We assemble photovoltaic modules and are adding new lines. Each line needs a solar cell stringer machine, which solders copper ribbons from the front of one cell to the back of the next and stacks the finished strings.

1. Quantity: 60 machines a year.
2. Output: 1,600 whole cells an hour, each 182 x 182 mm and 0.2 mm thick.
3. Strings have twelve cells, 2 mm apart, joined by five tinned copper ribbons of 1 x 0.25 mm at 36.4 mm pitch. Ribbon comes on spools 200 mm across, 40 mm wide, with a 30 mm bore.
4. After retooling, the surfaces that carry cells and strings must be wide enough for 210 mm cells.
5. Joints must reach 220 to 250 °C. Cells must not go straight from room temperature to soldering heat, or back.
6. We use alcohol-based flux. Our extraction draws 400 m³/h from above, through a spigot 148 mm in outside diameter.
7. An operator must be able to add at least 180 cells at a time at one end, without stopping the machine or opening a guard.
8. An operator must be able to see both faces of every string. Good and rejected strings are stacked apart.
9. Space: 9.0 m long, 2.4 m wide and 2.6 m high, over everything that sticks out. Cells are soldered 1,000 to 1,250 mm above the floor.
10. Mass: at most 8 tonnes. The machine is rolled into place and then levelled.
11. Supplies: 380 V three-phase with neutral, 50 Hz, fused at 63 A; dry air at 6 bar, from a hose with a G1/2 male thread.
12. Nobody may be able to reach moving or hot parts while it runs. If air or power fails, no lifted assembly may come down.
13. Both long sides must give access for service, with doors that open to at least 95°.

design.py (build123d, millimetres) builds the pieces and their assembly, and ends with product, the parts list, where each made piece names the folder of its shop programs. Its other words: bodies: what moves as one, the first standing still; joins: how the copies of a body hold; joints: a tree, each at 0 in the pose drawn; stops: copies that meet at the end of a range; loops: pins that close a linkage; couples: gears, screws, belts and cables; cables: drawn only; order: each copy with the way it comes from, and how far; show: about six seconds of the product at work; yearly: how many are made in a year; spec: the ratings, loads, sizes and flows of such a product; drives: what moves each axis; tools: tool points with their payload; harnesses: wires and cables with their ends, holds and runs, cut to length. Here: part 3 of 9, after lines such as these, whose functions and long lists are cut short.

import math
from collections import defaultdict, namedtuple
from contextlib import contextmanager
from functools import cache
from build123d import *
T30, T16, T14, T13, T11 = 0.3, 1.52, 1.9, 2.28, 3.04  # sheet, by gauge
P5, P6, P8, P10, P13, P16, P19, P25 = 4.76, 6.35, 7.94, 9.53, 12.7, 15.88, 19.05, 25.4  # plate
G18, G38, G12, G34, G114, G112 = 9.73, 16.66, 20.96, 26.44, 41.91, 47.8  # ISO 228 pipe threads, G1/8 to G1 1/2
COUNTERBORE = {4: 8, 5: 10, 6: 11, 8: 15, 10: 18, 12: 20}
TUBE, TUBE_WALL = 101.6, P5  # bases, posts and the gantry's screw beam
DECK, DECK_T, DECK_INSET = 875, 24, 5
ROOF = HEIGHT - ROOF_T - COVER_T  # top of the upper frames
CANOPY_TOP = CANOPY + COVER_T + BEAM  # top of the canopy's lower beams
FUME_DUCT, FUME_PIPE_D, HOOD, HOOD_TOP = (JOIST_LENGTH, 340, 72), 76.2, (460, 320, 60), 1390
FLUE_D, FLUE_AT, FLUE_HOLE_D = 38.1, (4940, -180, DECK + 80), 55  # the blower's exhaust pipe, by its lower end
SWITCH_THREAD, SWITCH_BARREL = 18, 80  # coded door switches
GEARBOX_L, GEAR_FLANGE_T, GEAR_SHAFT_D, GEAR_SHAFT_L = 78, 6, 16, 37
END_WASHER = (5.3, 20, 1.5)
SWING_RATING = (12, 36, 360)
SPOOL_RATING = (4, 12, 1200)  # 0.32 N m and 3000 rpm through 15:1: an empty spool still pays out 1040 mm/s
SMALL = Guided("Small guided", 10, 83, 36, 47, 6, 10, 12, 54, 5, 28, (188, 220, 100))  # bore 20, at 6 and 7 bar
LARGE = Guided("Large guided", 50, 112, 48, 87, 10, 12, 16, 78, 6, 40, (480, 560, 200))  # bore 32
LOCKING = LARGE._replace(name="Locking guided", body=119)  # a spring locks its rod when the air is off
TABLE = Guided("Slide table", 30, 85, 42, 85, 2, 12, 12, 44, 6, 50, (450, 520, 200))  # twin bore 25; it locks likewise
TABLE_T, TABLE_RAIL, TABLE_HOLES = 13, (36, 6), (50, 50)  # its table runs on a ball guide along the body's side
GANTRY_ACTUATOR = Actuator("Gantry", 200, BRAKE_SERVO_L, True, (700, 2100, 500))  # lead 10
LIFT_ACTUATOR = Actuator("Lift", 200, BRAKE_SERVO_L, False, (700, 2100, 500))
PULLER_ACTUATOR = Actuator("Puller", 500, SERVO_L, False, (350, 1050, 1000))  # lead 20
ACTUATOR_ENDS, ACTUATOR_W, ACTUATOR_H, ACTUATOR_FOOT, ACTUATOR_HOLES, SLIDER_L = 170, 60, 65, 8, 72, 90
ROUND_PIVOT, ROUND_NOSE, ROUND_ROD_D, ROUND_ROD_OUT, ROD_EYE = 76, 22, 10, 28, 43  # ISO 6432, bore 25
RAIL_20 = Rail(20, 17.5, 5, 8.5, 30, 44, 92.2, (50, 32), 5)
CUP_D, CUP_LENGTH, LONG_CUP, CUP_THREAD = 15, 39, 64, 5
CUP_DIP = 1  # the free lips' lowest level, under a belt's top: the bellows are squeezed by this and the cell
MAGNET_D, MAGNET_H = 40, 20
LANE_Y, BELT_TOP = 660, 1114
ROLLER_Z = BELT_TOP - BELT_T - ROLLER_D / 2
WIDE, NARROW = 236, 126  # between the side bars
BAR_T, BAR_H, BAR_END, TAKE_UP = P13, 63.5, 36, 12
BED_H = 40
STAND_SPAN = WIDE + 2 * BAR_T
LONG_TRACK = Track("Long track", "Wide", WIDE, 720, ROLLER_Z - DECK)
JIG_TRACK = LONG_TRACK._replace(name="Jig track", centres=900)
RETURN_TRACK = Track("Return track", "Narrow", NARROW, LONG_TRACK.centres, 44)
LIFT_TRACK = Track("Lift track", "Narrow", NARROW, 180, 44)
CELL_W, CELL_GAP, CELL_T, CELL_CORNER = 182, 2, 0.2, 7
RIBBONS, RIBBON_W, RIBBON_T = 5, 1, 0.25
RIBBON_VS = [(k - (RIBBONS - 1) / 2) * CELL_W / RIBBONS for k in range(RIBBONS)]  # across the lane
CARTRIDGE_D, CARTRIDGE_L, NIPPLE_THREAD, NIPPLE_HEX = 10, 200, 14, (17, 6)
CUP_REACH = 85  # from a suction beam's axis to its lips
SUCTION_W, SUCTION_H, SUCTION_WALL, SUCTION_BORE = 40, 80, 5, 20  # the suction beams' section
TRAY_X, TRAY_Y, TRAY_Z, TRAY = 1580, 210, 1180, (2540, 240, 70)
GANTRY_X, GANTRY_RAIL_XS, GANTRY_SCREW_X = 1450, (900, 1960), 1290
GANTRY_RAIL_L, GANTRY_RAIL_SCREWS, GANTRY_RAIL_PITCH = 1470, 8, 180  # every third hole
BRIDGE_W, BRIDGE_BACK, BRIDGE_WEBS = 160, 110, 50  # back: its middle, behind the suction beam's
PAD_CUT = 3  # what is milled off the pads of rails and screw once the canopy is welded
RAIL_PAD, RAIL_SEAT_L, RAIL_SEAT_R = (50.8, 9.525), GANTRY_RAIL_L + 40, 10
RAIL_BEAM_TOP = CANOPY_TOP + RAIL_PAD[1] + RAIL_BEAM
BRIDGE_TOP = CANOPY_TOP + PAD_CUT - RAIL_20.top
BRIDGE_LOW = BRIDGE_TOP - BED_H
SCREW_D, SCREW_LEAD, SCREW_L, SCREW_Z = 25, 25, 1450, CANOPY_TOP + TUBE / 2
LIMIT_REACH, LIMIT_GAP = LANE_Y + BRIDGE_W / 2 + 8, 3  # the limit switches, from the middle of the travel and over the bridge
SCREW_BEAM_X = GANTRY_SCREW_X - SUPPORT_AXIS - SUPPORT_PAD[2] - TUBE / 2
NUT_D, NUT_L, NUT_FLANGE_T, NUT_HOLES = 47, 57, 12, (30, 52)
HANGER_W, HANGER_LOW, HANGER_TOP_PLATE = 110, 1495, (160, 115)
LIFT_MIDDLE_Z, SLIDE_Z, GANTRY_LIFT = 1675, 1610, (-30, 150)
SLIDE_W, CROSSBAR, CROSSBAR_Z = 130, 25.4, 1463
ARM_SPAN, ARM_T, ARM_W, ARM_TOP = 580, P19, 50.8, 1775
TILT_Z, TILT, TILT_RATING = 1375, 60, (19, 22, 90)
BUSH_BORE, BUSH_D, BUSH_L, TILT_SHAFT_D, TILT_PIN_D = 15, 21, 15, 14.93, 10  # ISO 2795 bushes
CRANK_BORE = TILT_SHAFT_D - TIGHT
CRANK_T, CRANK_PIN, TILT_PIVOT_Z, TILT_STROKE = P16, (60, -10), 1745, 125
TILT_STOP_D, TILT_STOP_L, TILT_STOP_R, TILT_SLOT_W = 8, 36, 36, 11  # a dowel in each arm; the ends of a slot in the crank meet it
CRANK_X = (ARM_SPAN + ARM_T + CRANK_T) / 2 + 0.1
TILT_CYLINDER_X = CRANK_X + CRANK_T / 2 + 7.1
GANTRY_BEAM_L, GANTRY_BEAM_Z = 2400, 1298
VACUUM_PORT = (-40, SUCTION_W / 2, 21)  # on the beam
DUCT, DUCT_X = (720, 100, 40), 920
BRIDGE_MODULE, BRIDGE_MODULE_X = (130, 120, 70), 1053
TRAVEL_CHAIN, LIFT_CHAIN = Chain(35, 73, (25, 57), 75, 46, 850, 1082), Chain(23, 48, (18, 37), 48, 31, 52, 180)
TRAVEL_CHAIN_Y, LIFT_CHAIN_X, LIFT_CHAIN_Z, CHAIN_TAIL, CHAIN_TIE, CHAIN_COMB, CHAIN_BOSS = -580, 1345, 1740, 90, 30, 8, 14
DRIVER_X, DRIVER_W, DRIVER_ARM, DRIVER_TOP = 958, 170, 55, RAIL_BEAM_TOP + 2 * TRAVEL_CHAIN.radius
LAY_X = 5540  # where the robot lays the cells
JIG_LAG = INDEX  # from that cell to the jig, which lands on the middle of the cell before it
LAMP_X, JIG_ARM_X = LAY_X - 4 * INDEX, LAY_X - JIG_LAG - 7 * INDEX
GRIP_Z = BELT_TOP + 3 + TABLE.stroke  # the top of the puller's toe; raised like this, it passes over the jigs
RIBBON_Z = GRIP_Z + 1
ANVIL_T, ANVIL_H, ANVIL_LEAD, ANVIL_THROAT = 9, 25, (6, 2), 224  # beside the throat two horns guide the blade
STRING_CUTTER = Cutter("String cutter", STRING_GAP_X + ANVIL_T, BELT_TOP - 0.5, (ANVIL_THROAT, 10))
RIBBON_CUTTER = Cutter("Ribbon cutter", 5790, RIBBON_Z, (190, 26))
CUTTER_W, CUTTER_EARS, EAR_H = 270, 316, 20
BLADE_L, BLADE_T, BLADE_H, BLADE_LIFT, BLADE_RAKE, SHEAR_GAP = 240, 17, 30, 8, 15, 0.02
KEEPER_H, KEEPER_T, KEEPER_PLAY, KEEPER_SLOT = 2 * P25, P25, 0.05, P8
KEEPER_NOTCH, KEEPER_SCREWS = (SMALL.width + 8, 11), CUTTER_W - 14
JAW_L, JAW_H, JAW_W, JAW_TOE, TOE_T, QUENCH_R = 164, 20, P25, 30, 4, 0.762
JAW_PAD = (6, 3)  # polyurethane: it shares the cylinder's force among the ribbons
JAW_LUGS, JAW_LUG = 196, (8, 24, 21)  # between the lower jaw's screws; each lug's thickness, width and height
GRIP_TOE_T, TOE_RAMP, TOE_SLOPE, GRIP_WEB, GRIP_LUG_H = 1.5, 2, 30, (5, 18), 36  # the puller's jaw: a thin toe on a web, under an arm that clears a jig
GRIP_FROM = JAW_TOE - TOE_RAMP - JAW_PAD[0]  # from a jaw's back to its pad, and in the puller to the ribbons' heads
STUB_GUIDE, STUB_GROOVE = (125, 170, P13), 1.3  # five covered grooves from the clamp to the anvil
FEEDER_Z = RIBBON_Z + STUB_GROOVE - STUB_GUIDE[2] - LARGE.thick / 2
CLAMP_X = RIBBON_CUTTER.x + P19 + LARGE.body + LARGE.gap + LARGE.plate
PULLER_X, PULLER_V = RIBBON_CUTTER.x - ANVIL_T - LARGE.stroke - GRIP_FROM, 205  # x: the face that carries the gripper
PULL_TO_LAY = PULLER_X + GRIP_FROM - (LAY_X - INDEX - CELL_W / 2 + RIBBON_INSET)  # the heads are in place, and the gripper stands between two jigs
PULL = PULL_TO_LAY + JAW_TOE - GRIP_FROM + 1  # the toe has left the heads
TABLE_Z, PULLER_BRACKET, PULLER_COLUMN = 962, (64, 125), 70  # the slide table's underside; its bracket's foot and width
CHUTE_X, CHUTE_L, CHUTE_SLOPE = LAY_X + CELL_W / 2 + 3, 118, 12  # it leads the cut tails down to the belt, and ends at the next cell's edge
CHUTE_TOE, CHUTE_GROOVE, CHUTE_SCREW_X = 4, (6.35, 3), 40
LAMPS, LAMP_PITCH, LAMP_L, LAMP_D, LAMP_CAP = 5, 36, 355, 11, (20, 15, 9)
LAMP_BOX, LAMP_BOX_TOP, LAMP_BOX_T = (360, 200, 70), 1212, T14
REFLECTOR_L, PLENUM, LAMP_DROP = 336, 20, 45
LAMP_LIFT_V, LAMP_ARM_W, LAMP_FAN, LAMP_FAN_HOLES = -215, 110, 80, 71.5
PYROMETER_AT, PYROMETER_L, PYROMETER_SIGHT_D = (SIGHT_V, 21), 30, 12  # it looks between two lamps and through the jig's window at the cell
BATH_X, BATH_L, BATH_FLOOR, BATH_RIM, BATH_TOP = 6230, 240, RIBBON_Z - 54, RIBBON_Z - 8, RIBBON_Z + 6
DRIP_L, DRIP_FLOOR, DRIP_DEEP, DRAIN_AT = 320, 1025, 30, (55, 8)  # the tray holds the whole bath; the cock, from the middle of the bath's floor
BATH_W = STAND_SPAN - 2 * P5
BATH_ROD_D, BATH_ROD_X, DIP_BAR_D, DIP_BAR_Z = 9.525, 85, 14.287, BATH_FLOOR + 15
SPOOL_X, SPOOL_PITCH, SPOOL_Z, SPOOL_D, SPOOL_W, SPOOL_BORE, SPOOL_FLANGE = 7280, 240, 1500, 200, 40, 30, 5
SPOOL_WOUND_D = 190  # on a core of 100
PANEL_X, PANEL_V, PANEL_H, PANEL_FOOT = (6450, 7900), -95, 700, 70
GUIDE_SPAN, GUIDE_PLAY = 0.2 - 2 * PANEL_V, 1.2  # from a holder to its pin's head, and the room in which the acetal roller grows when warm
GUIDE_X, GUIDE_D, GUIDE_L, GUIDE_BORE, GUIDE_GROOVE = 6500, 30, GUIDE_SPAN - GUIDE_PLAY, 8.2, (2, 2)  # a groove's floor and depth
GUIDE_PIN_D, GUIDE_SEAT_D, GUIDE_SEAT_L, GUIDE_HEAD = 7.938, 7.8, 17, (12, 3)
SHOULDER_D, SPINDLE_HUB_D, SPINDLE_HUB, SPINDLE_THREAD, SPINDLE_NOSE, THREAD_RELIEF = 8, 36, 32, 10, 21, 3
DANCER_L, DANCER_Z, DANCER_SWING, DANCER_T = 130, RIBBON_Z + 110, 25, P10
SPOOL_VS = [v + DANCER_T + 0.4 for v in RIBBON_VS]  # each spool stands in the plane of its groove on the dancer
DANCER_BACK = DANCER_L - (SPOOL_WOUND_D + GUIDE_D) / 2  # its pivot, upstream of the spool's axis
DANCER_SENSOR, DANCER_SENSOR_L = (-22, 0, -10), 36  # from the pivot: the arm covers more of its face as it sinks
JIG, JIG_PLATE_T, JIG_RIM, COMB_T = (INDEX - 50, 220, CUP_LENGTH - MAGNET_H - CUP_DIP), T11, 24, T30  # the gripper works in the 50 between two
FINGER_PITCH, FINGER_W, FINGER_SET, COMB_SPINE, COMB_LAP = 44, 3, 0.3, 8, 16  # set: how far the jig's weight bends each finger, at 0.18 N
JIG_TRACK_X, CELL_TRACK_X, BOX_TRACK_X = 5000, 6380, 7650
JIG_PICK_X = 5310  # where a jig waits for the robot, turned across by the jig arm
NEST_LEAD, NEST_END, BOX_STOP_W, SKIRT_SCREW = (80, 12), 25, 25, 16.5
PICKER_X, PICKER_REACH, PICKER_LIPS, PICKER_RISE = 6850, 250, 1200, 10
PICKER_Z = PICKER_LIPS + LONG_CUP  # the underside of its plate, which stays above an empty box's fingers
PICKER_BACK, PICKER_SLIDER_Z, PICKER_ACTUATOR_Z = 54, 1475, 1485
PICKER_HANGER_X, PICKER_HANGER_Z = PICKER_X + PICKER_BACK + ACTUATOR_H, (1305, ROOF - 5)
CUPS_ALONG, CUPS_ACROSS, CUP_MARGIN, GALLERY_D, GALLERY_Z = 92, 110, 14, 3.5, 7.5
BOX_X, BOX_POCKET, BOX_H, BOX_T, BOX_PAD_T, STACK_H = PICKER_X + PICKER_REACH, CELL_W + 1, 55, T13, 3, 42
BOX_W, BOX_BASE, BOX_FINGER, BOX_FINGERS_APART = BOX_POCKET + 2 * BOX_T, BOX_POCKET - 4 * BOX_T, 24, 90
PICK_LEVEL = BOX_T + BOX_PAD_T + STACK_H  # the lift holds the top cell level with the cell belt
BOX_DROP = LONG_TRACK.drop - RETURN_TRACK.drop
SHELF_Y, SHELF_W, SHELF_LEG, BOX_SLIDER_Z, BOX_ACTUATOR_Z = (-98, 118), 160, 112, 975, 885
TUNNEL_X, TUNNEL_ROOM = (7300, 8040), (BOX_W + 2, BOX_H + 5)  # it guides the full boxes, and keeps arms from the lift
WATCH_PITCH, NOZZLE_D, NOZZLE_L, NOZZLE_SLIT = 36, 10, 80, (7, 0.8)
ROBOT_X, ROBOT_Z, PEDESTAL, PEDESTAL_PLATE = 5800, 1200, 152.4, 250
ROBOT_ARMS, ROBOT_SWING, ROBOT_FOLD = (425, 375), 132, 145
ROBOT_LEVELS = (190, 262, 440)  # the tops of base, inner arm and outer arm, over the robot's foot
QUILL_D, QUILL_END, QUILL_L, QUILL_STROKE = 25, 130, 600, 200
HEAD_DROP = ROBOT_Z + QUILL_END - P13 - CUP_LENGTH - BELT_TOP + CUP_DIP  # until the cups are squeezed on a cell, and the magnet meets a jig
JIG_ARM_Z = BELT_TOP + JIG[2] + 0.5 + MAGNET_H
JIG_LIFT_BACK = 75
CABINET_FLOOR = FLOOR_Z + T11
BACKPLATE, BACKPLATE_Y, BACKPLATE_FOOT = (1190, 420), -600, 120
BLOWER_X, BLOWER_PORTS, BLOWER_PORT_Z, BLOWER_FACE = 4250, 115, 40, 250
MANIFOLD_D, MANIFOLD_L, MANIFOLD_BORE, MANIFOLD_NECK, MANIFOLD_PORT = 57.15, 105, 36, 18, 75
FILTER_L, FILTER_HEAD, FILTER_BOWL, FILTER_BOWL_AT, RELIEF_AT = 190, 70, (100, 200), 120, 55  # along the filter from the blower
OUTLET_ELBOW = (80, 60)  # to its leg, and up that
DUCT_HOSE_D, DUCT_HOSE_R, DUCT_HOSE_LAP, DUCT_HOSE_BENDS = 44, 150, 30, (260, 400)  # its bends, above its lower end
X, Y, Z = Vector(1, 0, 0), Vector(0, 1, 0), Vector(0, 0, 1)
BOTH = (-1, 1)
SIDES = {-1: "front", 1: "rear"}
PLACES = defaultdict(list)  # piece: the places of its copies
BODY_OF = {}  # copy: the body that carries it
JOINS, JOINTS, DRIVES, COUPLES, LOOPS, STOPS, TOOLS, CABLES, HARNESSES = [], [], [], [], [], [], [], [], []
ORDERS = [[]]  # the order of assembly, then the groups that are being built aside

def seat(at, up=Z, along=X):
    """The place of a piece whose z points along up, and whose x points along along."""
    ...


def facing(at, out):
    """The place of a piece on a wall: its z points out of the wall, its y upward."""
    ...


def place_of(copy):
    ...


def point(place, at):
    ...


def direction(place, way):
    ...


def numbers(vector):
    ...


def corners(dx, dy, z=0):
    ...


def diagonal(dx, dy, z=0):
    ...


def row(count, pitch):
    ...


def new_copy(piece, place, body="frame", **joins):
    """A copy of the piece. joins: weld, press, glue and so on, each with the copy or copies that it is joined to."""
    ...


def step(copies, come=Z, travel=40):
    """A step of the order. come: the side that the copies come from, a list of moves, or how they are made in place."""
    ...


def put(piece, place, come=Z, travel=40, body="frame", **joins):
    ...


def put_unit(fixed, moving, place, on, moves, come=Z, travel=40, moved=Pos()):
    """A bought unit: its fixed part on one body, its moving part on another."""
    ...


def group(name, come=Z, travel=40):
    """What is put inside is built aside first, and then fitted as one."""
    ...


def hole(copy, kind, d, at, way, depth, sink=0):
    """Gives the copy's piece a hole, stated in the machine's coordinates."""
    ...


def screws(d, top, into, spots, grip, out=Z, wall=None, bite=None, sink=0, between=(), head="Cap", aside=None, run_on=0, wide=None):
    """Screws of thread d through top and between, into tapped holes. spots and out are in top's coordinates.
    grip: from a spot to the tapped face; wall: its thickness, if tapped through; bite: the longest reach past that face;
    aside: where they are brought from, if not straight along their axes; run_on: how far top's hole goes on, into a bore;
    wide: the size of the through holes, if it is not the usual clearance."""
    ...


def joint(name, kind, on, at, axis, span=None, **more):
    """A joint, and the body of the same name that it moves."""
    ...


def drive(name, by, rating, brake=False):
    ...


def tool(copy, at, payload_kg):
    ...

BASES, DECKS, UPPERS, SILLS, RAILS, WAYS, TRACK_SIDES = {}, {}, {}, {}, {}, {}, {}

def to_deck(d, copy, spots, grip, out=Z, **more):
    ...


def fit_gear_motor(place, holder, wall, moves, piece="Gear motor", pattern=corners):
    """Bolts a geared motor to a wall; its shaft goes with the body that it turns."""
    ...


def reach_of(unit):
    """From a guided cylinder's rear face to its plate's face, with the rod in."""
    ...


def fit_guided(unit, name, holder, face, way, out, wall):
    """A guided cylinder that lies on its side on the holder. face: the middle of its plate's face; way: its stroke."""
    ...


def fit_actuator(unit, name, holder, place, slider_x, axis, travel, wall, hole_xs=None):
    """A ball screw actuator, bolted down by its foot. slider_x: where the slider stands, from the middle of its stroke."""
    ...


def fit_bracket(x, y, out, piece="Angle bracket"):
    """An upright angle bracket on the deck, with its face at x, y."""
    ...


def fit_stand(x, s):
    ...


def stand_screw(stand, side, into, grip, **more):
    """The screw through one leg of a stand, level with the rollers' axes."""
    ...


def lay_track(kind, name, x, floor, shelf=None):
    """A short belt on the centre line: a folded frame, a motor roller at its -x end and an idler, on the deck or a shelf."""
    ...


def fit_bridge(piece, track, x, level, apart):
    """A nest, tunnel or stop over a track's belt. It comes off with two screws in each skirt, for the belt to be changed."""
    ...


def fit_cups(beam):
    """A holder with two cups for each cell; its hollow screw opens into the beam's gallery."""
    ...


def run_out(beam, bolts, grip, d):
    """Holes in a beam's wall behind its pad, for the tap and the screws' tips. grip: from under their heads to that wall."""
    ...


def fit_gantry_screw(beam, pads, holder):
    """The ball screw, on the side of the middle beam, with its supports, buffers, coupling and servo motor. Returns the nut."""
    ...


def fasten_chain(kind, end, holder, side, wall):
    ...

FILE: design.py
def fit_gantry_bridge(beams, screw_beam, screw_pads, motor_plate):
    """The bridge hangs on two rails across the canopy, and carries the lift's hanger. Returns the hanger's plate."""
    body, y = "gantry travel", TRAY_Y + BRIDGE_BACK
    joint(body, "slide", "frame", (GANTRY_RAIL_XS[0], y, BRIDGE_TOP), Y, (-LANE_Y - TRAY_Y, LANE_Y - TRAY_Y), after={"gantry lift": GANTRY_LIFT[1]})
    blocks = []
    for x, (beam, pad) in zip(GANTRY_RAIL_XS, beams):
        rail, carriage = put_unit("Gantry rail", "Gantry rail block", seat((x, BRIDGE_BACK, CANOPY_TOP + PAD_CUT), -Z, Y), "frame", body, -Z, moved=Pos(TRAY_Y, 0))
        spots = [(u, 0, RAIL_20.high) for u in row(GANTRY_RAIL_SCREWS, GANTRY_RAIL_PITCH)]
        bolts = screws(5, rail, pad, spots, RAIL_20.high, wall=RAIL_PAD[1] - PAD_CUT, sink=RAIL_20.sink)
        run_out(beam, bolts, RAIL_20.high - RAIL_20.sink + RAIL_PAD[1] - PAD_CUT, 10)
        blocks.append(carriage)
    nut = fit_gantry_screw(screw_beam, screw_pads, motor_plate)
    for s in BOTH:
        at = Vector(SCREW_BEAM_X, BRIDGE_BACK + s * LIMIT_REACH, CANOPY_TOP)
        put("Limit switch", seat(at, -Z), -Z)
        hole(screw_beam, "tapped", SWITCH_THREAD, at, Z, TUBE_WALL)
        hole(screw_beam, "plain", SWITCH_THREAD + 2, at + Z * TUBE, -Z, TUBE_WALL)
    bracket = put("Nut bracket", seat((GANTRY_SCREW_X, y + BRIDGE_WEBS / 2, SCREW_Z), Y), [Y * 50, X * 80], body=body)
    hole(bracket, "fit", NUT_D, point(place_of(bracket), Z * P25 / 2), -Y, P25)
    for spot in corners(*NUT_HOLES, -NUT_FLANGE_T):
        screws(6, nut, bracket, [spot], NUT_FLANGE_T, -Z, P25, bite=13)
    middle = Vector(sum(GANTRY_RAIL_XS) / 2, y, BRIDGE_TOP - BED_H / 2)
    bridge = put("Gantry bridge", Pos(middle), -Z, body=body)
    for x, carriage in zip(GANTRY_RAIL_XS, blocks):
        screws(5, bridge, carriage, [(x - middle.X + v, u, z) for u, v, z in corners(*RAIL_20.holes, -BED_H / 2)], BED_H, -Z, wall=6, bite=5)
    screws(6, bridge, bracket, [(GANTRY_SCREW_X - middle.X + u, BRIDGE_WEBS / 2, -BED_H / 2) for u in row(2, 36)], BED_H, -Z)
    face = TRAY_Y + P13 / 2 + ACTUATOR_H
    with group("hanger", -Z):
        top = put("Hanger top", Pos(GANTRY_X, face + HANGER_TOP_PLATE[1] / 2, BRIDGE_LOW - P10), body=body)
        hanger = put("Hanger plate", facing((GANTRY_X, face + P10, (HANGER_LOW + BRIDGE_LOW - P10) / 2), -Y), -Z, body=body, weld=top)
        put("Hanger gusset", seat((GANTRY_X, face + P10, BRIDGE_LOW - P10), -Z, Y), -Z, body=body, weld=[top, hanger])
    screws(6, top, bridge, [(u, y + v - place_of(top).position.Y, 0) for u, v, _ in corners(HANGER_W + 26, BRIDGE_WEBS)], P10, -Z)
    duct = put("Bridge duct", facing((DUCT_X, y + BRIDGE_W / 2, BRIDGE_TOP - DUCT[1] / 2), Y), Y, body=body)
    screws(5, duct, bridge, [(u, (DUCT[1] - BED_H) / 2, 2) for u in (-300, -20)], 2, wall=5, bite=8, head="Button")
    driver = put("Chain driver", Pos(DRIVER_X, y + (BRIDGE_W - DRIVER_W) / 2, BRIDGE_TOP), [Z, X * 10, Y * 300, Z * 500], body=body)
    module = put("Bridge module", Pos(BRIDGE_MODULE_X, y + 10, BRIDGE_TOP + T11), body=body)
    screws(4, module, bridge, [(u, -10, 3) for u in row(2, BRIDGE_MODULE[0] + 12)], 3 + T11, wall=5, bite=7, between=[driver])
    place = seat((LIFT_CHAIN_X, TRAY_Y + P13 / 2 + 2 * LIFT_CHAIN.radius + LIFT_CHAIN.high, LIFT_CHAIN_Z), -Y, -Z)
    chain, _ = put_unit("Lift chain", "Lift chain end", place, body, "gantry lift", -Z)
    screws(4, chain, bridge, [(LIFT_CHAIN_Z - BRIDGE_LOW + 4, v, place_of(chain).position.Y - y - BRIDGE_WEBS / 2) for v in row(2, 28)], 4, X)
    place = seat((GANTRY_RAIL_XS[0], TRAVEL_CHAIN_Y, RAIL_BEAM_TOP), Z, Y)
    chain, end = put_unit("Travel chain", "Travel chain end", place, "frame", body, [-X * 120, Z * 300])
    fasten_chain(TRAVEL_CHAIN, end, driver, -1, T11)
    screws(6, chain, beams[0][0], [(12 - CHAIN_TAIL, v, 3) for v in row(2, 50)], 3, wall=TUBE_WALL, bite=9)
    return hanger


def lay_gantry(hanger):
    """It travels across the bay, lifts, and tilts its suction beam toward the operator with two cylinders."""
    lift, tilt = "gantry lift", "gantry tilt"
    place = seat((GANTRY_X, TRAY_Y + P13 / 2 + ACTUATOR_H, LIFT_MIDDLE_Z), -Y, -Z)
    carriage = fit_actuator(GANTRY_ACTUATOR, lift, hanger, place, LIFT_MIDDLE_Z - SLIDE_Z, Z, GANTRY_LIFT, P10)
    axis = Vector(GANTRY_X, TRAY_Y, TILT_Z)
    joint(tilt, "hinge", lift, axis, -X, (0, TILT))
    with group("gantry head", -Y, 120):
        bar = put("Gantry crossbar", Pos(GANTRY_X, TRAY_Y + (P13 - CROSSBAR) / 2, CROSSBAR_Z), body=lift)
        slide = put("Slide plate", facing((GANTRY_X, TRAY_Y + P13 / 2, SLIDE_Z), -Y), body=lift, weld=bar)
        arms = {e: put("Gantry arm", Pos(axis + X * e * ARM_SPAN / 2), X * e, body=lift, weld=bar) for e in BOTH}
        for e in BOTH:
            put("Tilt bush", seat(axis + X * (e * ARM_SPAN - BUSH_L) / 2, X, Y), X * e, body=lift, press=arms[e])
            stop = put("Tilt stop pin", seat(axis + Vector(e * (ARM_SPAN - ARM_T) / 2, 0, TILT_STOP_R), X * e, Y), X * e, body=lift, press=arms[e])
        for d, z in ((BUSH_D, TILT_Z), (TILT_STOP_D, TILT_Z + TILT_STOP_R), (TILT_PIN_D, TILT_PIVOT_Z)):
            hole(arms[1], "fit", d, (GANTRY_X + (ARM_SPAN + ARM_T) / 2, TRAY_Y, z), -X, ARM_T)
        shaft = put("Tilt shaft", seat(axis, X, Y), X, 700, tilt)
        cranks = {e: put("Tilt crank", seat(axis + X * e * CRANK_X, Z, -Y), X * e, body=tilt, press=shaft) for e in BOTH}
        STOPS.extend({"joint": tilt, "at": at, "between": [cranks[1], stop]} for at in (0, TILT))
        for d, (u, z) in ((CRANK_BORE, (0, 0)), (TILT_PIN_D, CRANK_PIN)):
            hole(cranks[1], "fit", d, axis + Vector(CRANK_X + CRANK_T / 2, -u, z), -X, CRANK_T)
        with group("gantry beam", -Z):
            beam = put("Gantry beam", seat((GANTRY_X, TRAY_Y, GANTRY_BEAM_Z), -Z), body=tilt)
            for e in BOTH:
                put("Beam cap", seat((GANTRY_X + e * GANTRY_BEAM_L / 2, TRAY_Y, GANTRY_BEAM_Z), X * e, Y), X * e, body=tilt, press=beam)
            fit_cups(beam)
            port = point(place_of(beam), VACUUM_PORT)
            hole(beam, "tapped", G18, port, Y, SUCTION_WALL + 1)
            put("Straight fitting", seat(port, -Y), -Y, body=tilt)
        for e, label in zip(BOTH, ("left", "right")):
            screws(5, cranks[e], beam, [(SUCTION_W / 2 + 14, 0, GANTRY_BEAM_Z - TILT_Z + z) for z in (19, 31)], 14, X, SUCTION_WALL, bite=6)
            barrel, rod = f"{label} tilt cylinder", f"{label} tilt rod"
            eye = Vector(GANTRY_X + e * TILT_CYLINDER_X, TRAY_Y, TILT_PIVOT_Z)
            pin = Vector(eye.X, TRAY_Y - CRANK_PIN[0], TILT_Z + CRANK_PIN[1])
            way, nose = (pin - eye).normalized(), ROUND_PIVOT + TILT_STROKE
            out = (pin - eye).length - nose - ROUND_ROD_OUT - ROD_EYE
            stud = put("Cylinder stud", seat(eye, X * e, Y), X * e, body=lift, press=arms[e])
            cylinder = put_unit("Tilt cylinder", "Tilt cylinder rod", seat(eye + way * nose, way), barrel, rod, X * e, moved=Pos(0, 0, out))
            put("Button screw M5x10", seat(eye + X * e * 8.1, X * e, Y), X * e, 12, lift)
            hole(stud, "blind", 5, eye + X * e * 8.1, X * -e, 11.6)
            put("Crank pin", seat(pin, X * e, Y), X * e, body=tilt, press=cranks[e])
            joint(barrel, "hinge", lift, eye, X)
            joint(rod, "slide", barrel, eye + way * nose, way, (round(-out, 1), round(TILT_STROKE - out, 1)))
            LOOPS.append({"between": [rod, tilt], "at": numbers(pin), "axis": numbers(X)})
        drive(tilt, cylinder, TILT_RATING)
        ejector = put("Vacuum ejector", facing((GANTRY_X, TRAY_Y - P13 / 2, CROSSBAR_Z + 36), -Y), -Y, body=lift)
        screws(4, ejector, slide, [(u, 0, 24) for u in row(2, 100)], 24, wall=P13, bite=11)
    screws(5, slide, carriage, corners(40, 60, P13), P13, wall=11)
    fasten_chain(LIFT_CHAIN, "Lift chain end-1", slide, 1, P13)
    tool(beam, (GANTRY_X, TRAY_Y, GANTRY_BEAM_Z - CUP_REACH), 0.5)


# ---- Soldering lanes
def fit_cutter(kind, s):
    """A guillotine on the downstream face of a frame. Its blade runs between the anvil's horns and a keeper, which also covers
    the edge; it is tightened to its cylinder last. Returns the frame."""
    name, at = f"{SIDES[s]} {kind.name.lower()}", Vector(kind.x, s * LANE_Y, kind.level)
    frame = put(f"{kind.name} frame", Pos(kind.x + P19 / 2, at.Y, DECK))
    ram = fit_guided(SMALL, name, frame, at + Vector(-SMALL.thick / 2, 0, BLADE_LIFT + BLADE_H), -Z, -X, P19)
    anvil = put("Anvil", Pos(at), -X)
    blade = put("Blade", Pos(at + Vector(-ANVIL_T - SHEAR_GAP, 0, BLADE_LIFT)), -X, body=name)
    spots = [(ANVIL_T + SHEAR_GAP - SMALL.thick / 2, y, 0) for y in row(2, SMALL.screw_pitch)]
    keeper = put("Blade keeper", Pos(at - X * ANVIL_T), -X)
    screws(5, keeper, frame, [(-KEEPER_T, y, 0) for y in row(2, KEEPER_SCREWS)], KEEPER_T + ANVIL_T, -X, P19, bite=11, between=[anvil])
    screws(5, blade, ram, spots, BLADE_H, -Z, SMALL.plate, sink=9)
    return frame


def bolt_cutter(frame):
    to_deck(8, frame, [(0, y, EAR_H) for y in row(2, (CUTTER_W + CUTTER_EARS) / 2)], EAR_H)


def fit_jaws(name, frame, at, piece, lug_t, screw_z):
    """A pair of ribbon jaws on the upstream face of a frame. at: where the middle ribbon meets that face; piece: the lower one."""
    ram = fit_guided(SMALL, name, frame, at + Vector(SMALL.thick / 2, 0, SMALL.stroke + JAW_H), -Z, X, P19)
    upper = put("Upper jaw", Pos(at + Vector(SMALL.thick / 2, 0, SMALL.stroke)), X, body=name)
    screws(5, upper, ram, [(0, y, JAW_PAD[1]) for y in row(2, SMALL.screw_pitch)], JAW_H - JAW_PAD[1], -Z, SMALL.plate, sink=6)
    put("Jaw pad", Pos(at + Vector(GRIP_FROM + JAW_PAD[0] / 2, 0, SMALL.stroke)), X, body=name, glue=upper)
    lower = put(piece, Pos(at), X if piece == "Lower jaw" else -Z, body=BODY_OF[frame])
    screws(5, lower, frame, [(lug_t, y, screw_z) for y in row(2, JAW_LUGS)], lug_t, X, P19, bite=12)
    return lower


def lay_string_cutter(s):
    with group(f"{SIDES[s]} string cutter", -X, 60):
        frame = fit_cutter(STRING_CUTTER, s)
    bolt_cutter(frame)


def fit_stub_guide(cylinder, y):
    """It lies on the feeder's cylinder and reaches through the frame to the anvil. The ribbons are laid in with its lid off."""
    top = Vector(RIBBON_CUTTER.x + 1 + STUB_GUIDE[0] / 2, y, RIBBON_Z + STUB_GROOVE)
    guide = put("Stub guide", Pos(top), X)
    lid = put("Stub guide lid", Pos(top + X * P19 / 2))
    screws(5, lid, cylinder, [(0, v, T16) for v in row(2, CELL_W / RIBBONS)], T16 + STUB_GUIDE[2], bite=11, between=[guide])


def lay_ribbon_cutter(s):
    """Behind the cutter a cylinder carries the clamp. Out, against its end stop, it holds the ribbons while the puller stretches
    them and the blade cuts; going in, it feeds their stubs through the guide to the puller."""
    name, y = f"{SIDES[s]} feeder", s * LANE_Y
    with group(f"{SIDES[s]} ribbon cutter"):
        frame = fit_cutter(RIBBON_CUTTER, s)
        pair = put_unit("Large guided cylinder", "Large guided plate", seat((RIBBON_CUTTER.x + P19, y, FEEDER_Z), X, Y), "frame", name, X)
        screws(6, frame, pair[0], [(-P19 / 2, v, FEEDER_Z - DECK) for v in row(2, LARGE.screw_pitch)], P19, -X)
        joint(name, "slide", "frame", (CLAMP_X, y, FEEDER_Z), X, (0, LARGE.stroke))
        drive(name, pair, LARGE.rating)
        fit_stub_guide(pair[0], y)
        clamp = put("Clamp frame", Pos(CLAMP_X + P19 / 2, y, RIBBON_Z), X, body=name)
        screws(6, clamp, pair[1], [(P19 / 2, v, FEEDER_Z - RIBBON_Z) for v in row(2, LARGE.screw_pitch)], P19, X, LARGE.plate)
        fit_jaws(f"{SIDES[s]} clamp", clamp, Vector(CLAMP_X + P19, y, RIBBON_Z), "Lower jaw", JAW_LUG[0], 12)
    bolt_cutter(frame)


def lay_tail_chute(s):
    """It lies on the solder belt's side bars, with a groove for each ribbon's tail."""
    at, high = Vector(CHUTE_X, s * LANE_Y, ROLLER_Z + BAR_H / 2), math.ceil(chute_height(CHUTE_SCREW_X + COUNTERBORE[4] / 2))
    chute = put("Tail chute", Pos(at))
    for e, piece in ((s, "Solder bearing bar"), (-s, "Solder motor bar")):
        screws(4, chute, nearest(piece, at), [(CHUTE_SCREW_X, e * (WIDE + BAR_T) / 2, high)], high, sink=6)


def chute_height(x):
    return CHUTE_TOE + x * math.tan(math.radians(CHUTE_SLOPE))


def lay_puller(s):
    """An arm on an actuator beside the lane draws the ribbons out, stretches them, and after the cut carries their heads over the
    last cell. There it sinks, and holds them until the robot has set the next cell on the tails and a jig on the heads;
    then it opens, backs out, rises, and returns over the jig."""
    name, lift, y = f"{SIDES[s]} puller", f"{SIDES[s]} puller lift", s * (LANE_Y + PULLER_V)
    back, floor = PULLER_X - P19 - TABLE_T - TABLE.thick, DECK + ACTUATOR_H
    place = Pos(back + (PULLER_BRACKET[0] - PULL) / 2, y, DECK)
    carriage = fit_actuator(PULLER_ACTUATOR, name, DECKS["Cabin"], place, PULL / 2, X, (-PULL, 0), None)
    bracket = put("Puller bracket", Pos(back, y, floor), body=name)
    screws(6, bracket, carriage, [(PULLER_BRACKET[0] / 2 + 6 + u, v, P8) for u, v, _ in diagonal(28, 40)], P8, wall=11, bite=10)
    place = seat((back + TABLE.thick / 2, y, TABLE_Z), Z, -Y)
    pair = put_unit("Slide table cylinder", "Slide table plate", place, name, lift, moved=Pos(0, 0, TABLE.stroke))
    screws(TABLE.screw, bracket, pair[0], [(-P8, v, TABLE_Z + TABLE.body / 2 - floor + z) for v, z, _ in diagonal(TABLE.screw_pitch, 40)], P8, -X, bite=9)
    joint(lift, "slide", name, place.position, Z, (-TABLE.stroke, 0), after={name: -PULL_TO_LAY})
    drive(lift, pair, TABLE.rating, brake=True)
    with group(f"{name} arm"):
        arm = put("Puller arm", seat((PULLER_X - P19 / 2, s * LANE_Y, GRIP_Z), Z, Y * s), body=lift)
        jaw = fit_jaws(f"{SIDES[s]} gripper", arm, Vector(PULLER_X, s * LANE_Y, GRIP_Z), "Gripper jaw", GRIP_WEB[0], (GRIP_WEB[1] + GRIP_LUG_H) / 2)
    level = TABLE_Z + TABLE.stroke + reach_of(TABLE) / 2 - GRIP_Z
    screws(6, arm, pair[1], [(PULLER_V + u, -s * P19 / 2, level + z) for u, z, _ in diagonal(*TABLE_HOLES)], P19, Y * -s, TABLE_T - 1, bite=11)
    tool(jaw, (PULLER_X + JAW_TOE / 2, s * LANE_Y, GRIP_Z), 0.1)


def lay_lamp_head(s):
    """Infrared lamps in a reflector, under a fan-cooled box that a cylinder lifts off the string."""
    name, out = f"{SIDES[s]} lamp lift", Y * s
    top = Vector(LAMP_X, s * LANE_Y, LAMP_BOX_TOP)
    place = seat(top, Z, out)
    bracket = fit_bracket(LAMP_X, s * (LANE_Y + LAMP_LIFT_V - LARGE.thick / 2), out)
    ram = fit_guided(LOCKING, name, bracket, top + out * LAMP_LIFT_V, Z, out, P10)
    return name, place, ram


def lay_lamp_box(name, place, ram):
    out = direction(place, X)
    with group(f"{name} box"):
        arm = put("Lamp arm", place, body=name)
        box = put("Lamp box", place, -Z, body=name)
        put("Pyrometer", place * Pos(*PYROMETER_AT, P13), body=name)
        hole(arm, "tapped", SWITCH_THREAD, point(place, (*PYROMETER_AT, P13)), -Z, P13)
        fan = put("Lamp fan", place * Pos(0, 0, P13), body=name)
        screws(4, fan, arm, diagonal(LAMP_FAN_HOLES, LAMP_FAN_HOLES, 25), 25, wall=P13, bite=10)
        screws(5, box, arm, diagonal(LAMP_FAN_HOLES, -LAMP_FAN_HOLES, -LAMP_BOX_T), LAMP_BOX_T, -Z, P13, bite=11)
        hole(box, "plain", SWITCH_THREAD + 1, point(place, PYROMETER_AT), -Z, LAMP_BOX_T)
        with group(f"{name} reflector", -Z, 70):
            reflector = put("Reflector", place * Pos(0, 0, -PLENUM), body=name)
            step([new_copy("Infrared lamp", place * Pos(0, y, -LAMP_DROP), name) for y in row(LAMPS, LAMP_PITCH)], out, LAMP_L + 10)
        for e in BOTH:
            screws(4, box, reflector, [(e * 100, e * LAMP_BOX[1] / 2, -LAMP_DROP)], LAMP_BOX_T, Y * e, LAMP_BOX_T, bite=5, head="Button")
    screws(6, arm, ram, [(LAMP_LIFT_V, y, P13) for y in row(2, LARGE.screw_pitch)], P13, wall=LARGE.plate, bite=12.5)


def weld_fume_duct(joist):
    """A hood over each lamp box; their pipes join in a trough that the roof closes, under the collar for the works' extraction.
    A third pipe brings the blower's exhaust."""
    duct = put("Fume duct", seat((LAMP_X, 0, ROOF - FUME_DUCT[2]), -Z, Y), travel=100, weld=[joist, *(UPPERS["Cabin"].top_beams[s] for s in BOTH)])
    for s in BOTH:
        at = Vector(LAMP_X, s * LANE_Y, HOOD_TOP)
        pipe = put("Fume pipe", Pos(at), -Z, weld=duct)
        put("Fume hood", seat(at, Z, Y), -Z, weld=pipe)
    put("Exhaust pipe", Pos(FLUE_AT), -Z, weld=duct)


def lay_exhaust_hose():
    """From the blower's outlet up through the deck to the exhaust pipe."""
    reach, leg = OUTLET_ELBOW
    start = point(place_of("Outlet elbow-1"), (leg - DUCT_HOSE_LAP, 0, reach))
    toward = Vector(FLUE_AT[0] - start.X, FLUE_AT[1] - start.Y).normalized()
    hole(DECKS["Cabin"], "plain", FLUE_HOLE_D, (*FLUE_AT[:2], DECK), -Z, DECK_T)
    hose = put("Exhaust hose", seat(start, Z, toward), "threaded", press=["Outlet elbow-1", "Exhaust pipe-1"])
    clips = [new_copy("Hose clip", Pos(at + Z * DUCT_HOSE_LAP / 2), clamp=hose) for at in (start, Vector(FLUE_AT))]
    ORDERS[-1].append({"put": clips, "along": hose})

def lay_flux_bath(s):
    """A trough and a drip tray, welded tight between two cheeks: the ribbons come in over one rod, dip under a bar and leave over
    the other rod. The stand's screws enter the cheeks in the dry room between trough and tray."""
    at, stand = Vector(BATH_X, s * LANE_Y, 0), fit_stand(BATH_X, s)
    with group(f"{SIDES[s]} flux bath", Z, 100):
        trough, cheeks = put("Bath trough", Pos(at + Z * BATH_FLOOR)), {}
        for e, piece in ((-s, "Bath cheek"), (s, "Drain cheek")):
            cheeks[e] = put(piece, Pos(at + Vector(0, e * (BATH_W + P5) / 2, BATH_FLOOR)), Y * e, weld=trough)
        put("Drip tray", Pos(at + Z * DRIP_FLOOR), -Z, weld=cheeks.values())
        put("Dip bar", seat(at + Z * DIP_BAR_Z, Y), travel=60, weld=cheeks.values())
        for x in row(2, 2 * BATH_ROD_X):
            put("Bath rod", seat(at + Vector(x, 0, RIBBON_Z - BATH_ROD_D / 2), Y), weld=cheeks.values())
        drain = at + Vector(DRAIN_AT[0], s * STAND_SPAN / 2, BATH_FLOOR + DRAIN_AT[1])
        put("Drain cock", seat(drain, Y * s, -Z), Y * s)
        hole(cheeks[s], "tapped", G18, drain, Y * -s, P5)
    for e in BOTH:
        stand_screw(stand, e, cheeks[e], 0, wall=P5, bite=9)
    put("Bath lid", Pos(at + Z * BATH_TOP), rests=cheeks.values())


def fit_guide_roller(name, holder, at, out, wall):
    """A grooved roller on a headed pin that is pressed into the holder's face at "at"."""
    hole(holder, "fit", GUIDE_SEAT_D, at, -out, wall)
    with group(name, out, 60):
        put("Guide pin", seat(at, out), body=BODY_OF[holder], press=holder)
        put("Guide roller", seat(at + out * GUIDE_SPAN / 2, out), -out, GUIDE_L + 30, name)
    joint(name, "hinge", BODY_OF[holder], at + out * GUIDE_SPAN / 2, Y)


def lay_ribbon(dancer, spool, y):
    """From the spool under the dancer and the guide roller, through the bath and the clamp, to the cutter's edge."""
    off = RIBBON_W / 2 + 0.1
    r, roller = GUIDE_D / 2 + off, Vector(spool.X + DANCER_BACK - DANCER_L, spool.Y, DANCER_Z)
    guide = Vector(GUIDE_X, y, RIBBON_Z + GUIDE_D / 2)
    way = (guide - roller).normalized()
    under = way.cross(Y) * r
    through = [
        ("frame", spool - X * (SPOOL_WOUND_D / 2 + off), -Z),
        (dancer, roller + X * r, -Z),
        (dancer, roller + under, way),
        ("frame", guide + under, way),
        ("frame", (GUIDE_X - r, y, RIBBON_Z - off), -X),
        ("frame", (BATH_X + BATH_ROD_X, y, RIBBON_Z + off), -X),
        ("frame", (BATH_X, y, DIP_BAR_Z - DIP_BAR_D / 2 - off), -X),
        ("frame", (BATH_X - BATH_ROD_X, y, RIBBON_Z + off), -X),
        ("frame", (RIBBON_CUTTER.x - ANVIL_T + 1, y, RIBBON_Z + off), -X),
    ]
    CABLES.append({"d": RIBBON_W, "finish": "tin", "through": [[body, numbers(at), numbers(heading)] for body, at, heading in through]})


def lay_spools(s):
    """A driven spool for each ribbon, and under it a weighted dancer whose pin ends in a slot of the panel."""
    out, y = Y * s, s * (LANE_Y + PANEL_V)
    panel = put(f"{SIDES[s].capitalize()} spool panel", seat((sum(PANEL_X) / 2, y, DECK), out))
    up = Y * -s
    to_deck(8, panel, [Vector(x, 0, 22 - PANEL_FOOT) + up * P6 for x in row(3, 650)], P6, up, bite=19)
    guide = Vector(GUIDE_X, y, RIBBON_Z + GUIDE_D / 2)
    fit_guide_roller(f"{SIDES[s]} guide roller", panel, guide, out, P6)
    for k, dx in enumerate(row(RIBBONS, SPOOL_PITCH), 1):
        name, dancer = f"{SIDES[s]} spool {k}", f"{SIDES[s]} dancer {k}"
        flange, middle = Vector(SPOOL_X + dx, y - s * P6, SPOOL_Z), Vector(SPOOL_X + dx, s * (LANE_Y + SPOOL_VS[k - 1]), SPOOL_Z)
        motor = fit_gear_motor(seat(flange, out, -Z), panel, P6, name, "Spool motor", diagonal)  # its spigot bears the weight; two screws
        put(f"Spool spindle {k}", seat(middle, out, -Z), out, body=name, press=motor[1])
        put("Ribbon spool", seat(middle, out), out, SPOOL_W + 30, name)
        put("Knurled nut", seat(middle + out * (SPOOL_W / 2 + 23), -out), out, body=name)
        joint(name, "hinge", "frame", flange, -Y)
        drive(name, motor, SPOOL_RATING)
        pivot = Vector(middle.X + DANCER_BACK, y, DANCER_Z)
        arm = put("Dancer arm", seat(pivot + out * 0.3, out, -X), out, body=dancer)
        put("Shoulder screw", seat(pivot, out), out)
        hole(panel, "tapped", 6, pivot, -out, P6)
        hole(arm, "fit", SHOULDER_D, pivot + out * (DANCER_T + 0.3), -out, DANCER_T)
        joint(dancer, "hinge", "frame", pivot + out * 5, Y, (-DANCER_SWING, DANCER_SWING), holds_by="load")
        put("Dancer sensor", facing(pivot + DANCER_SENSOR - out * P6, -out), -out)
        hole(panel, "tapped", SWITCH_THREAD, pivot + DANCER_SENSOR, -out, P6)
        fit_guide_roller(f"{dancer} roller", arm, pivot - X * DANCER_L + out * (DANCER_T + 0.3), out, DANCER_T)
        lay_ribbon(dancer, middle, s * (LANE_Y + RIBBON_VS[k - 1]))


def lay_jig(belt, x, y, along=X):
    place = seat((x, y, BELT_TOP), Z, along)
    with group(f"jig {len(PLACES['Jig frame']) + 1}"):
        frame = put("Jig frame", place, rests=belt)
        comb, under = put("Jig comb", place, -Z), JIG[2] - JIG_PLATE_T - COMB_T
        screws(4, comb, frame, [(0, v, under) for v in row(2, JIG[1] - 2 * JIG_RIM + COMB_LAP)], COMB_T, -Z, JIG_PLATE_T, bite=6, head="Button")


def lay_jig_return():
    """The belt runs each jig into a nest, which centres and stops it under the robot's magnet."""
    belt = lay_track(JIG_TRACK, "jig return", JIG_TRACK_X, DECK)
    fit_bridge("Jig nest", "jig return", JIG_PICK_X, BELT_TOP, JIG[1])
    lay_jig(belt, JIG_PICK_X, 0, Y)


# ---- Cell feed, robot and jig return
def fit_screwed_in(piece, holder, spots, d, depth, kind="tapped"):
    """Cups or a magnet, screwed up into a plate that lies on z = 0."""
    place = place_of(holder)
    step([new_copy(piece, place * Pos(spot), BODY_OF[holder]) for spot in spots], -Z, 12)
    for spot in spots:
        hole(holder, kind, d, point(place, spot), Z, depth)


def cell_cups(x=0):
    """Four cups for one cell."""
    return [(x + u, v, 0) for u, v, _ in corners(CUPS_ALONG, CUPS_ACROSS)]


def fit_cell_cups(holder, x=0, piece="Suction cup"):
    """Four cups about x. A gallery from the plate's outer edge joins the two in each row; its mouth takes the hose."""
    fit_screwed_in(piece, holder, cell_cups(x), CUP_THREAD, 6.5, "blind")
    way = math.copysign(1, x)
    for v in row(2, CUPS_ACROSS):
        at, inward = point(place_of(holder), (x + way * (CUPS_ALONG / 2 + CUP_MARGIN), v, GALLERY_Z)), direction(place_of(holder), X * -way)
        hole(holder, "blind", CUP_THREAD, at, inward, 6)
        hole(holder, "gallery", GALLERY_D, at, inward, CUPS_ALONG + CUP_MARGIN + 4)


def lay_cell_box(belt, x):
    box = put("Cell box", Pos(x, 0, BELT_TOP), body=BODY_OF[belt], rests=belt)
    pad = put("Box pad", Pos(x, 0, BELT_TOP + BOX_T), travel=BOX_H + 5, body=BODY_OF[belt], glue=box)
    put("Cell stack", Pos(x, 0, BELT_TOP + BOX_T + BOX_PAD_T), travel=BOX_H + 5, body=BODY_OF[belt], rests=pad)


def fit_stack_watch(bracket):
    """Level with the top cell, a sensor stops the lift, and a jet of air parts that cell from the next."""
    back = Vector(BOX_X, place_of(bracket).position.Y + P10, BELT_TOP)
    for piece, thread, x in zip(("Stack sensor", "Air nozzle"), (SWITCH_THREAD, NIPPLE_THREAD), row(2, WATCH_PITCH)):
        put(piece, facing(back + X * x, Y), Y, NOZZLE_L + 10)
        hole(bracket, "tapped", thread, back + X * x, -Y, P10)


def lay_box_feed():
    """Full boxes slide over the port's sill straight onto the upper track; the lift takes the empty ones down to the track below it."""
    lay_track(RETURN_TRACK, "box return", BOX_TRACK_X, DECK)
    fit_bridge("Box stop", "box return", BOX_TRACK_X + (RETURN_TRACK.centres + BOX_STOP_W) / 2, BELT_TOP - BOX_DROP, BOX_STOP_W / 2)
    lay_track(LONG_TRACK, "box feed", BOX_TRACK_X, DECK)
    fit_bridge("Box tunnel", "box feed", sum(TUNNEL_X) / 2, BELT_TOP, LONG_TRACK.centres - 160)
    name, face, level = "box lift", SHELF_Y[1] + ACTUATOR_H, ROLLER_Z - LIFT_TRACK.drop
    place = seat((BOX_X, face, BOX_ACTUATOR_Z), -Y, Z)
    bracket = fit_bracket(BOX_X, face, -Y, "Lift bracket")
    carriage = fit_actuator(LIFT_ACTUATOR, name, bracket, place, BOX_SLIDER_Z - BOX_ACTUATOR_Z, Z, (-BOX_DROP, 0), P10, (50, 130))
    shelf = put("Lift shelf", Pos(BOX_X, 0, level), body=name)
    screws(5, shelf, carriage, [(u, SHELF_Y[1] - P6, BOX_SLIDER_Z - level + z) for u, z, _ in diagonal(40, 60)], P6, -Y, 11)
    belt = lay_track(LIFT_TRACK, "lift track", BOX_X, level, shelf)
    fit_bridge("Box stop", "lift track", BOX_X - (BOX_W + BOX_STOP_W) / 2, BELT_TOP, BOX_STOP_W / 2)
    lay_cell_box(belt, BOX_X)
    fit_stack_watch(bracket)
    tool(shelf, (BOX_X, 0, BELT_TOP), 5)


def weld_picker_hanger(joist):
    return put("Picker hanger", seat((PICKER_HANGER_X + TUBE / 2, 0, sum(PICKER_HANGER_Z) / 2), -X, Z), -X, weld=joist)


def lay_picker(hanger):
    """A double-ended suction plate that lifts and turns: one end picks from the box while the other lays on the cell belt."""
    lift, turn = "picker lift", "picker turn"
    place = seat((PICKER_HANGER_X, 0, PICKER_ACTUATOR_Z), -X, -Z)
    travel = (BELT_TOP - CUP_DIP - PICKER_LIPS, PICKER_RISE)
    carriage = fit_actuator(LIFT_ACTUATOR, lift, hanger, place, PICKER_ACTUATOR_Z - PICKER_SLIDER_Z, Z, travel, TUBE_WALL)
    JOINTS[-1]["after"] = {"box lift": -PICK_LEVEL}
    flange = Vector(PICKER_X, 0, PICKER_Z + GEAR_SHAFT_L)
    bracket = put("Picker bracket", Pos(flange), -X, body=lift)
    screws(5, bracket, carriage, [(PICKER_BACK - P8, y, PICKER_SLIDER_Z - flange.Z + z) for y, z, _ in diagonal(40, 60)], P8, -X, 11)
    motor = fit_gear_motor(seat(flange, -Z, -X), bracket, P8, turn)
    with group("picker plate", -Z):
        arm = put("Picker plate", seat((PICKER_X, 0, PICKER_Z), Z, -X), body=turn, press=motor[1])
        for x in row(2, 2 * PICKER_REACH):
            fit_cell_cups(arm, x, "Long suction cup")
    washer = put("End washer", seat((PICKER_X, 0, PICKER_Z), -Z), -Z, body=turn)
    screws(5, washer, motor[1], [(0, 0, END_WASHER[2])], END_WASHER[2], head="Button")
    joint(turn, "hinge", lift, flange, Z, (0, 180))
    drive(turn, motor, SWING_RATING)
    tool(arm, (BOX_X, 0, PICKER_LIPS), 0.1)


def robot_angles(x, y):
    """The inner arm's heading and the elbow's angle that bring the quill over x, y."""
    a, b = ROBOT_ARMS
    r = math.hypot(x - ROBOT_X, y)
    heading = math.degrees(math.atan2(y, x - ROBOT_X) - math.acos((a * a + r * r - b * b) / (2 * a * r))) % 360
    return heading, math.degrees(math.acos((r * r - a * a - b * b) / (2 * a * b)))


def robot_over(x, y, turn=0):
    shoulder, elbow = (now - drawn for now, drawn in zip(robot_angles(x, y), robot_angles(LAY_X, -LANE_Y)))
    return {"robot shoulder": round(shoulder, 2), "robot elbow": round(elbow, 2), "robot wrist": round(turn - shoulder - elbow, 2)}


def lay_robot():
    """A four-axis arm on a welded pedestal; its head takes one cell by suction and a jig by magnet."""
    with group("pedestal"):
        foot = put("Pedestal foot", Pos(ROBOT_X, 0, DECK))
        column = put("Pedestal tube", seat((ROBOT_X, 0, (DECK + ROBOT_Z) / 2), Y, Z), weld=foot)
        top = put("Pedestal top", Pos(ROBOT_X, 0, ROBOT_Z - P19), weld=column)
    to_deck(10, foot, corners(PEDESTAL_PLATE - 36, PEDESTAL_PLATE - 36, P19), P19)
    heading, fold = robot_angles(LAY_X, -LANE_Y)
    shoulder = Pos(ROBOT_X, 0, ROBOT_Z) * Rot(0, 0, heading)
    elbow = shoulder * Pos(ROBOT_ARMS[0], 0) * Rot(0, 0, fold)
    wrist = Pos(LAY_X, -LANE_Y, ROBOT_Z)
    links = (
        ("Robot inner arm", "robot shoulder", "hinge", shoulder, (180 - ROBOT_SWING - heading, 180 + ROBOT_SWING - heading), (150, 380, 400)),
        ("Robot outer arm", "robot elbow", "hinge", elbow, (-ROBOT_FOLD - fold, ROBOT_FOLD - fold), (70, 170, 600)),
        ("Robot spline nut", "robot wrist", "hinge", wrist, (-180, 180), (8, 22, 2000)),
        ("Robot quill", "robot quill", "slide", wrist, (-HEAD_DROP, QUILL_STROKE - HEAD_DROP), (300, 800, 1100)),
    )
    parts = [new_copy("Robot base", Pos(ROBOT_X, 0, ROBOT_Z))]
    for piece, name, kind, place, travel, rating in links:
        joint(name, kind, BODY_OF[parts[-1]], place.position + Z * ROBOT_LEVELS[1], Z, [round(v, 1) for v in travel])
        parts.append(new_copy(piece, place, name))
        drive(name, parts[-2:], rating, kind == "slide")
    step(parts)
    for s in BOTH:
        screws(8, parts[0], top, [(x, s * 75, 15) for x in row(2, 170)], 15, wall=P19, aside=Y * s * 200)
    with group("robot head", -Z, 20):
        head = put("Robot head", wrist * Pos(0, 0, QUILL_END - P13), body="robot quill")
        fit_cell_cups(head)
        fit_screwed_in("Electromagnet", head, [(-JIG_LAG, 0, 0)], 8, P13)
    screws(5, head, parts[-1], [(x, 0, 0) for x in row(2, 38)], P13, -Z)
    tool(head, wrist.position + Z * (QUILL_END - P13 - CUP_LENGTH), 2)


def lay_jig_arm():
    """It lifts a jig off either lane and swings it onto the return track."""
    lift, swing = "jig lift", "jig swing"
    flange = Vector(JIG_ARM_X, 0, JIG_ARM_Z + P16 - GEAR_SHAFT_L)
    bracket = fit_bracket(JIG_ARM_X - JIG_LIFT_BACK - LARGE.thick / 2, 0, X)
    ram = fit_guided(LOCKING, lift, bracket, flange - X * JIG_LIFT_BACK, Z, X, P10)
    with group("jig arm", Z, 240):
        shelf = put("Motor shelf", Pos(flange), body=lift)
        motor = fit_gear_motor(Pos(flange), shelf, P13, swing)
        arm = put("Jig arm", Pos(JIG_ARM_X, 0, JIG_ARM_Z), body=swing, press=motor[1])
        fit_screwed_in("Electromagnet", arm, [(LANE_Y, 0, 0)], 8, P16)
    screws(6, shelf, ram, [(-JIG_LIFT_BACK, y, P13) for y in row(2, LARGE.screw_pitch)], P13, wall=LARGE.plate, bite=12.5)
    joint(swing, "hinge", lift, flange, Z, (-90, 90), after={lift: LARGE.stroke})
    drive(swing, motor, SWING_RATING)
    tool(arm, (JIG_ARM_X + LANE_Y, 0, JIG_ARM_Z - MAGNET_H), 1.5)


# ---- Electrics and air
def fit_backplate(piece, x):
    panel = put(piece, facing((x, BACKPLATE_Y, CABINET_FLOOR), -Y), -Y, 620)
    screws(6, panel, BASES["Cabin"].floor, [(u, T11, -BACKPLATE_FOOT / 2) for u in row(2, 900)], T11, Y, T11, bite=9)
    return panel


def lay_blower(floor):
    """It draws from the manifold through a filter. If the belts are covered or the filter is choked, a relief valve lets in cool air."""
    with group("blower", Z, 620):
        unit = put("Suction blower", seat((BLOWER_X, 0, CABINET_FLOOR), Z, -Y))
        outlet, inlet = (point(place_of(unit), (u, BLOWER_FACE, BLOWER_PORT_Z)) for u in row(2, BLOWER_PORTS))
        put("Suction filter", seat(inlet, X, Z), X, 80)
        put("Outlet elbow", seat(outlet, X, Z), X, 80)
        manifold = put("Suction manifold", seat(inlet + X * FILTER_L, X, Z), X, 80)
        for s in BOTH:
            port = inlet + Vector(FILTER_L + MANIFOLD_PORT, s * MANIFOLD_D / 2)
            hole(manifold, "tapped", G34, port, Y * -s, (MANIFOLD_D - MANIFOLD_BORE) / 2 + 7)
            put("Triple fitting", seat(port, Y * s, Z), Y * s)
    screws(6, unit, floor, [(x, 170, 3) for x in row(2, 225)], 3, wall=T11, bite=9)
    put("Relief valve", seat(inlet + Vector(RELIEF_AT, -FILTER_HEAD / 2), -Y), -Y)
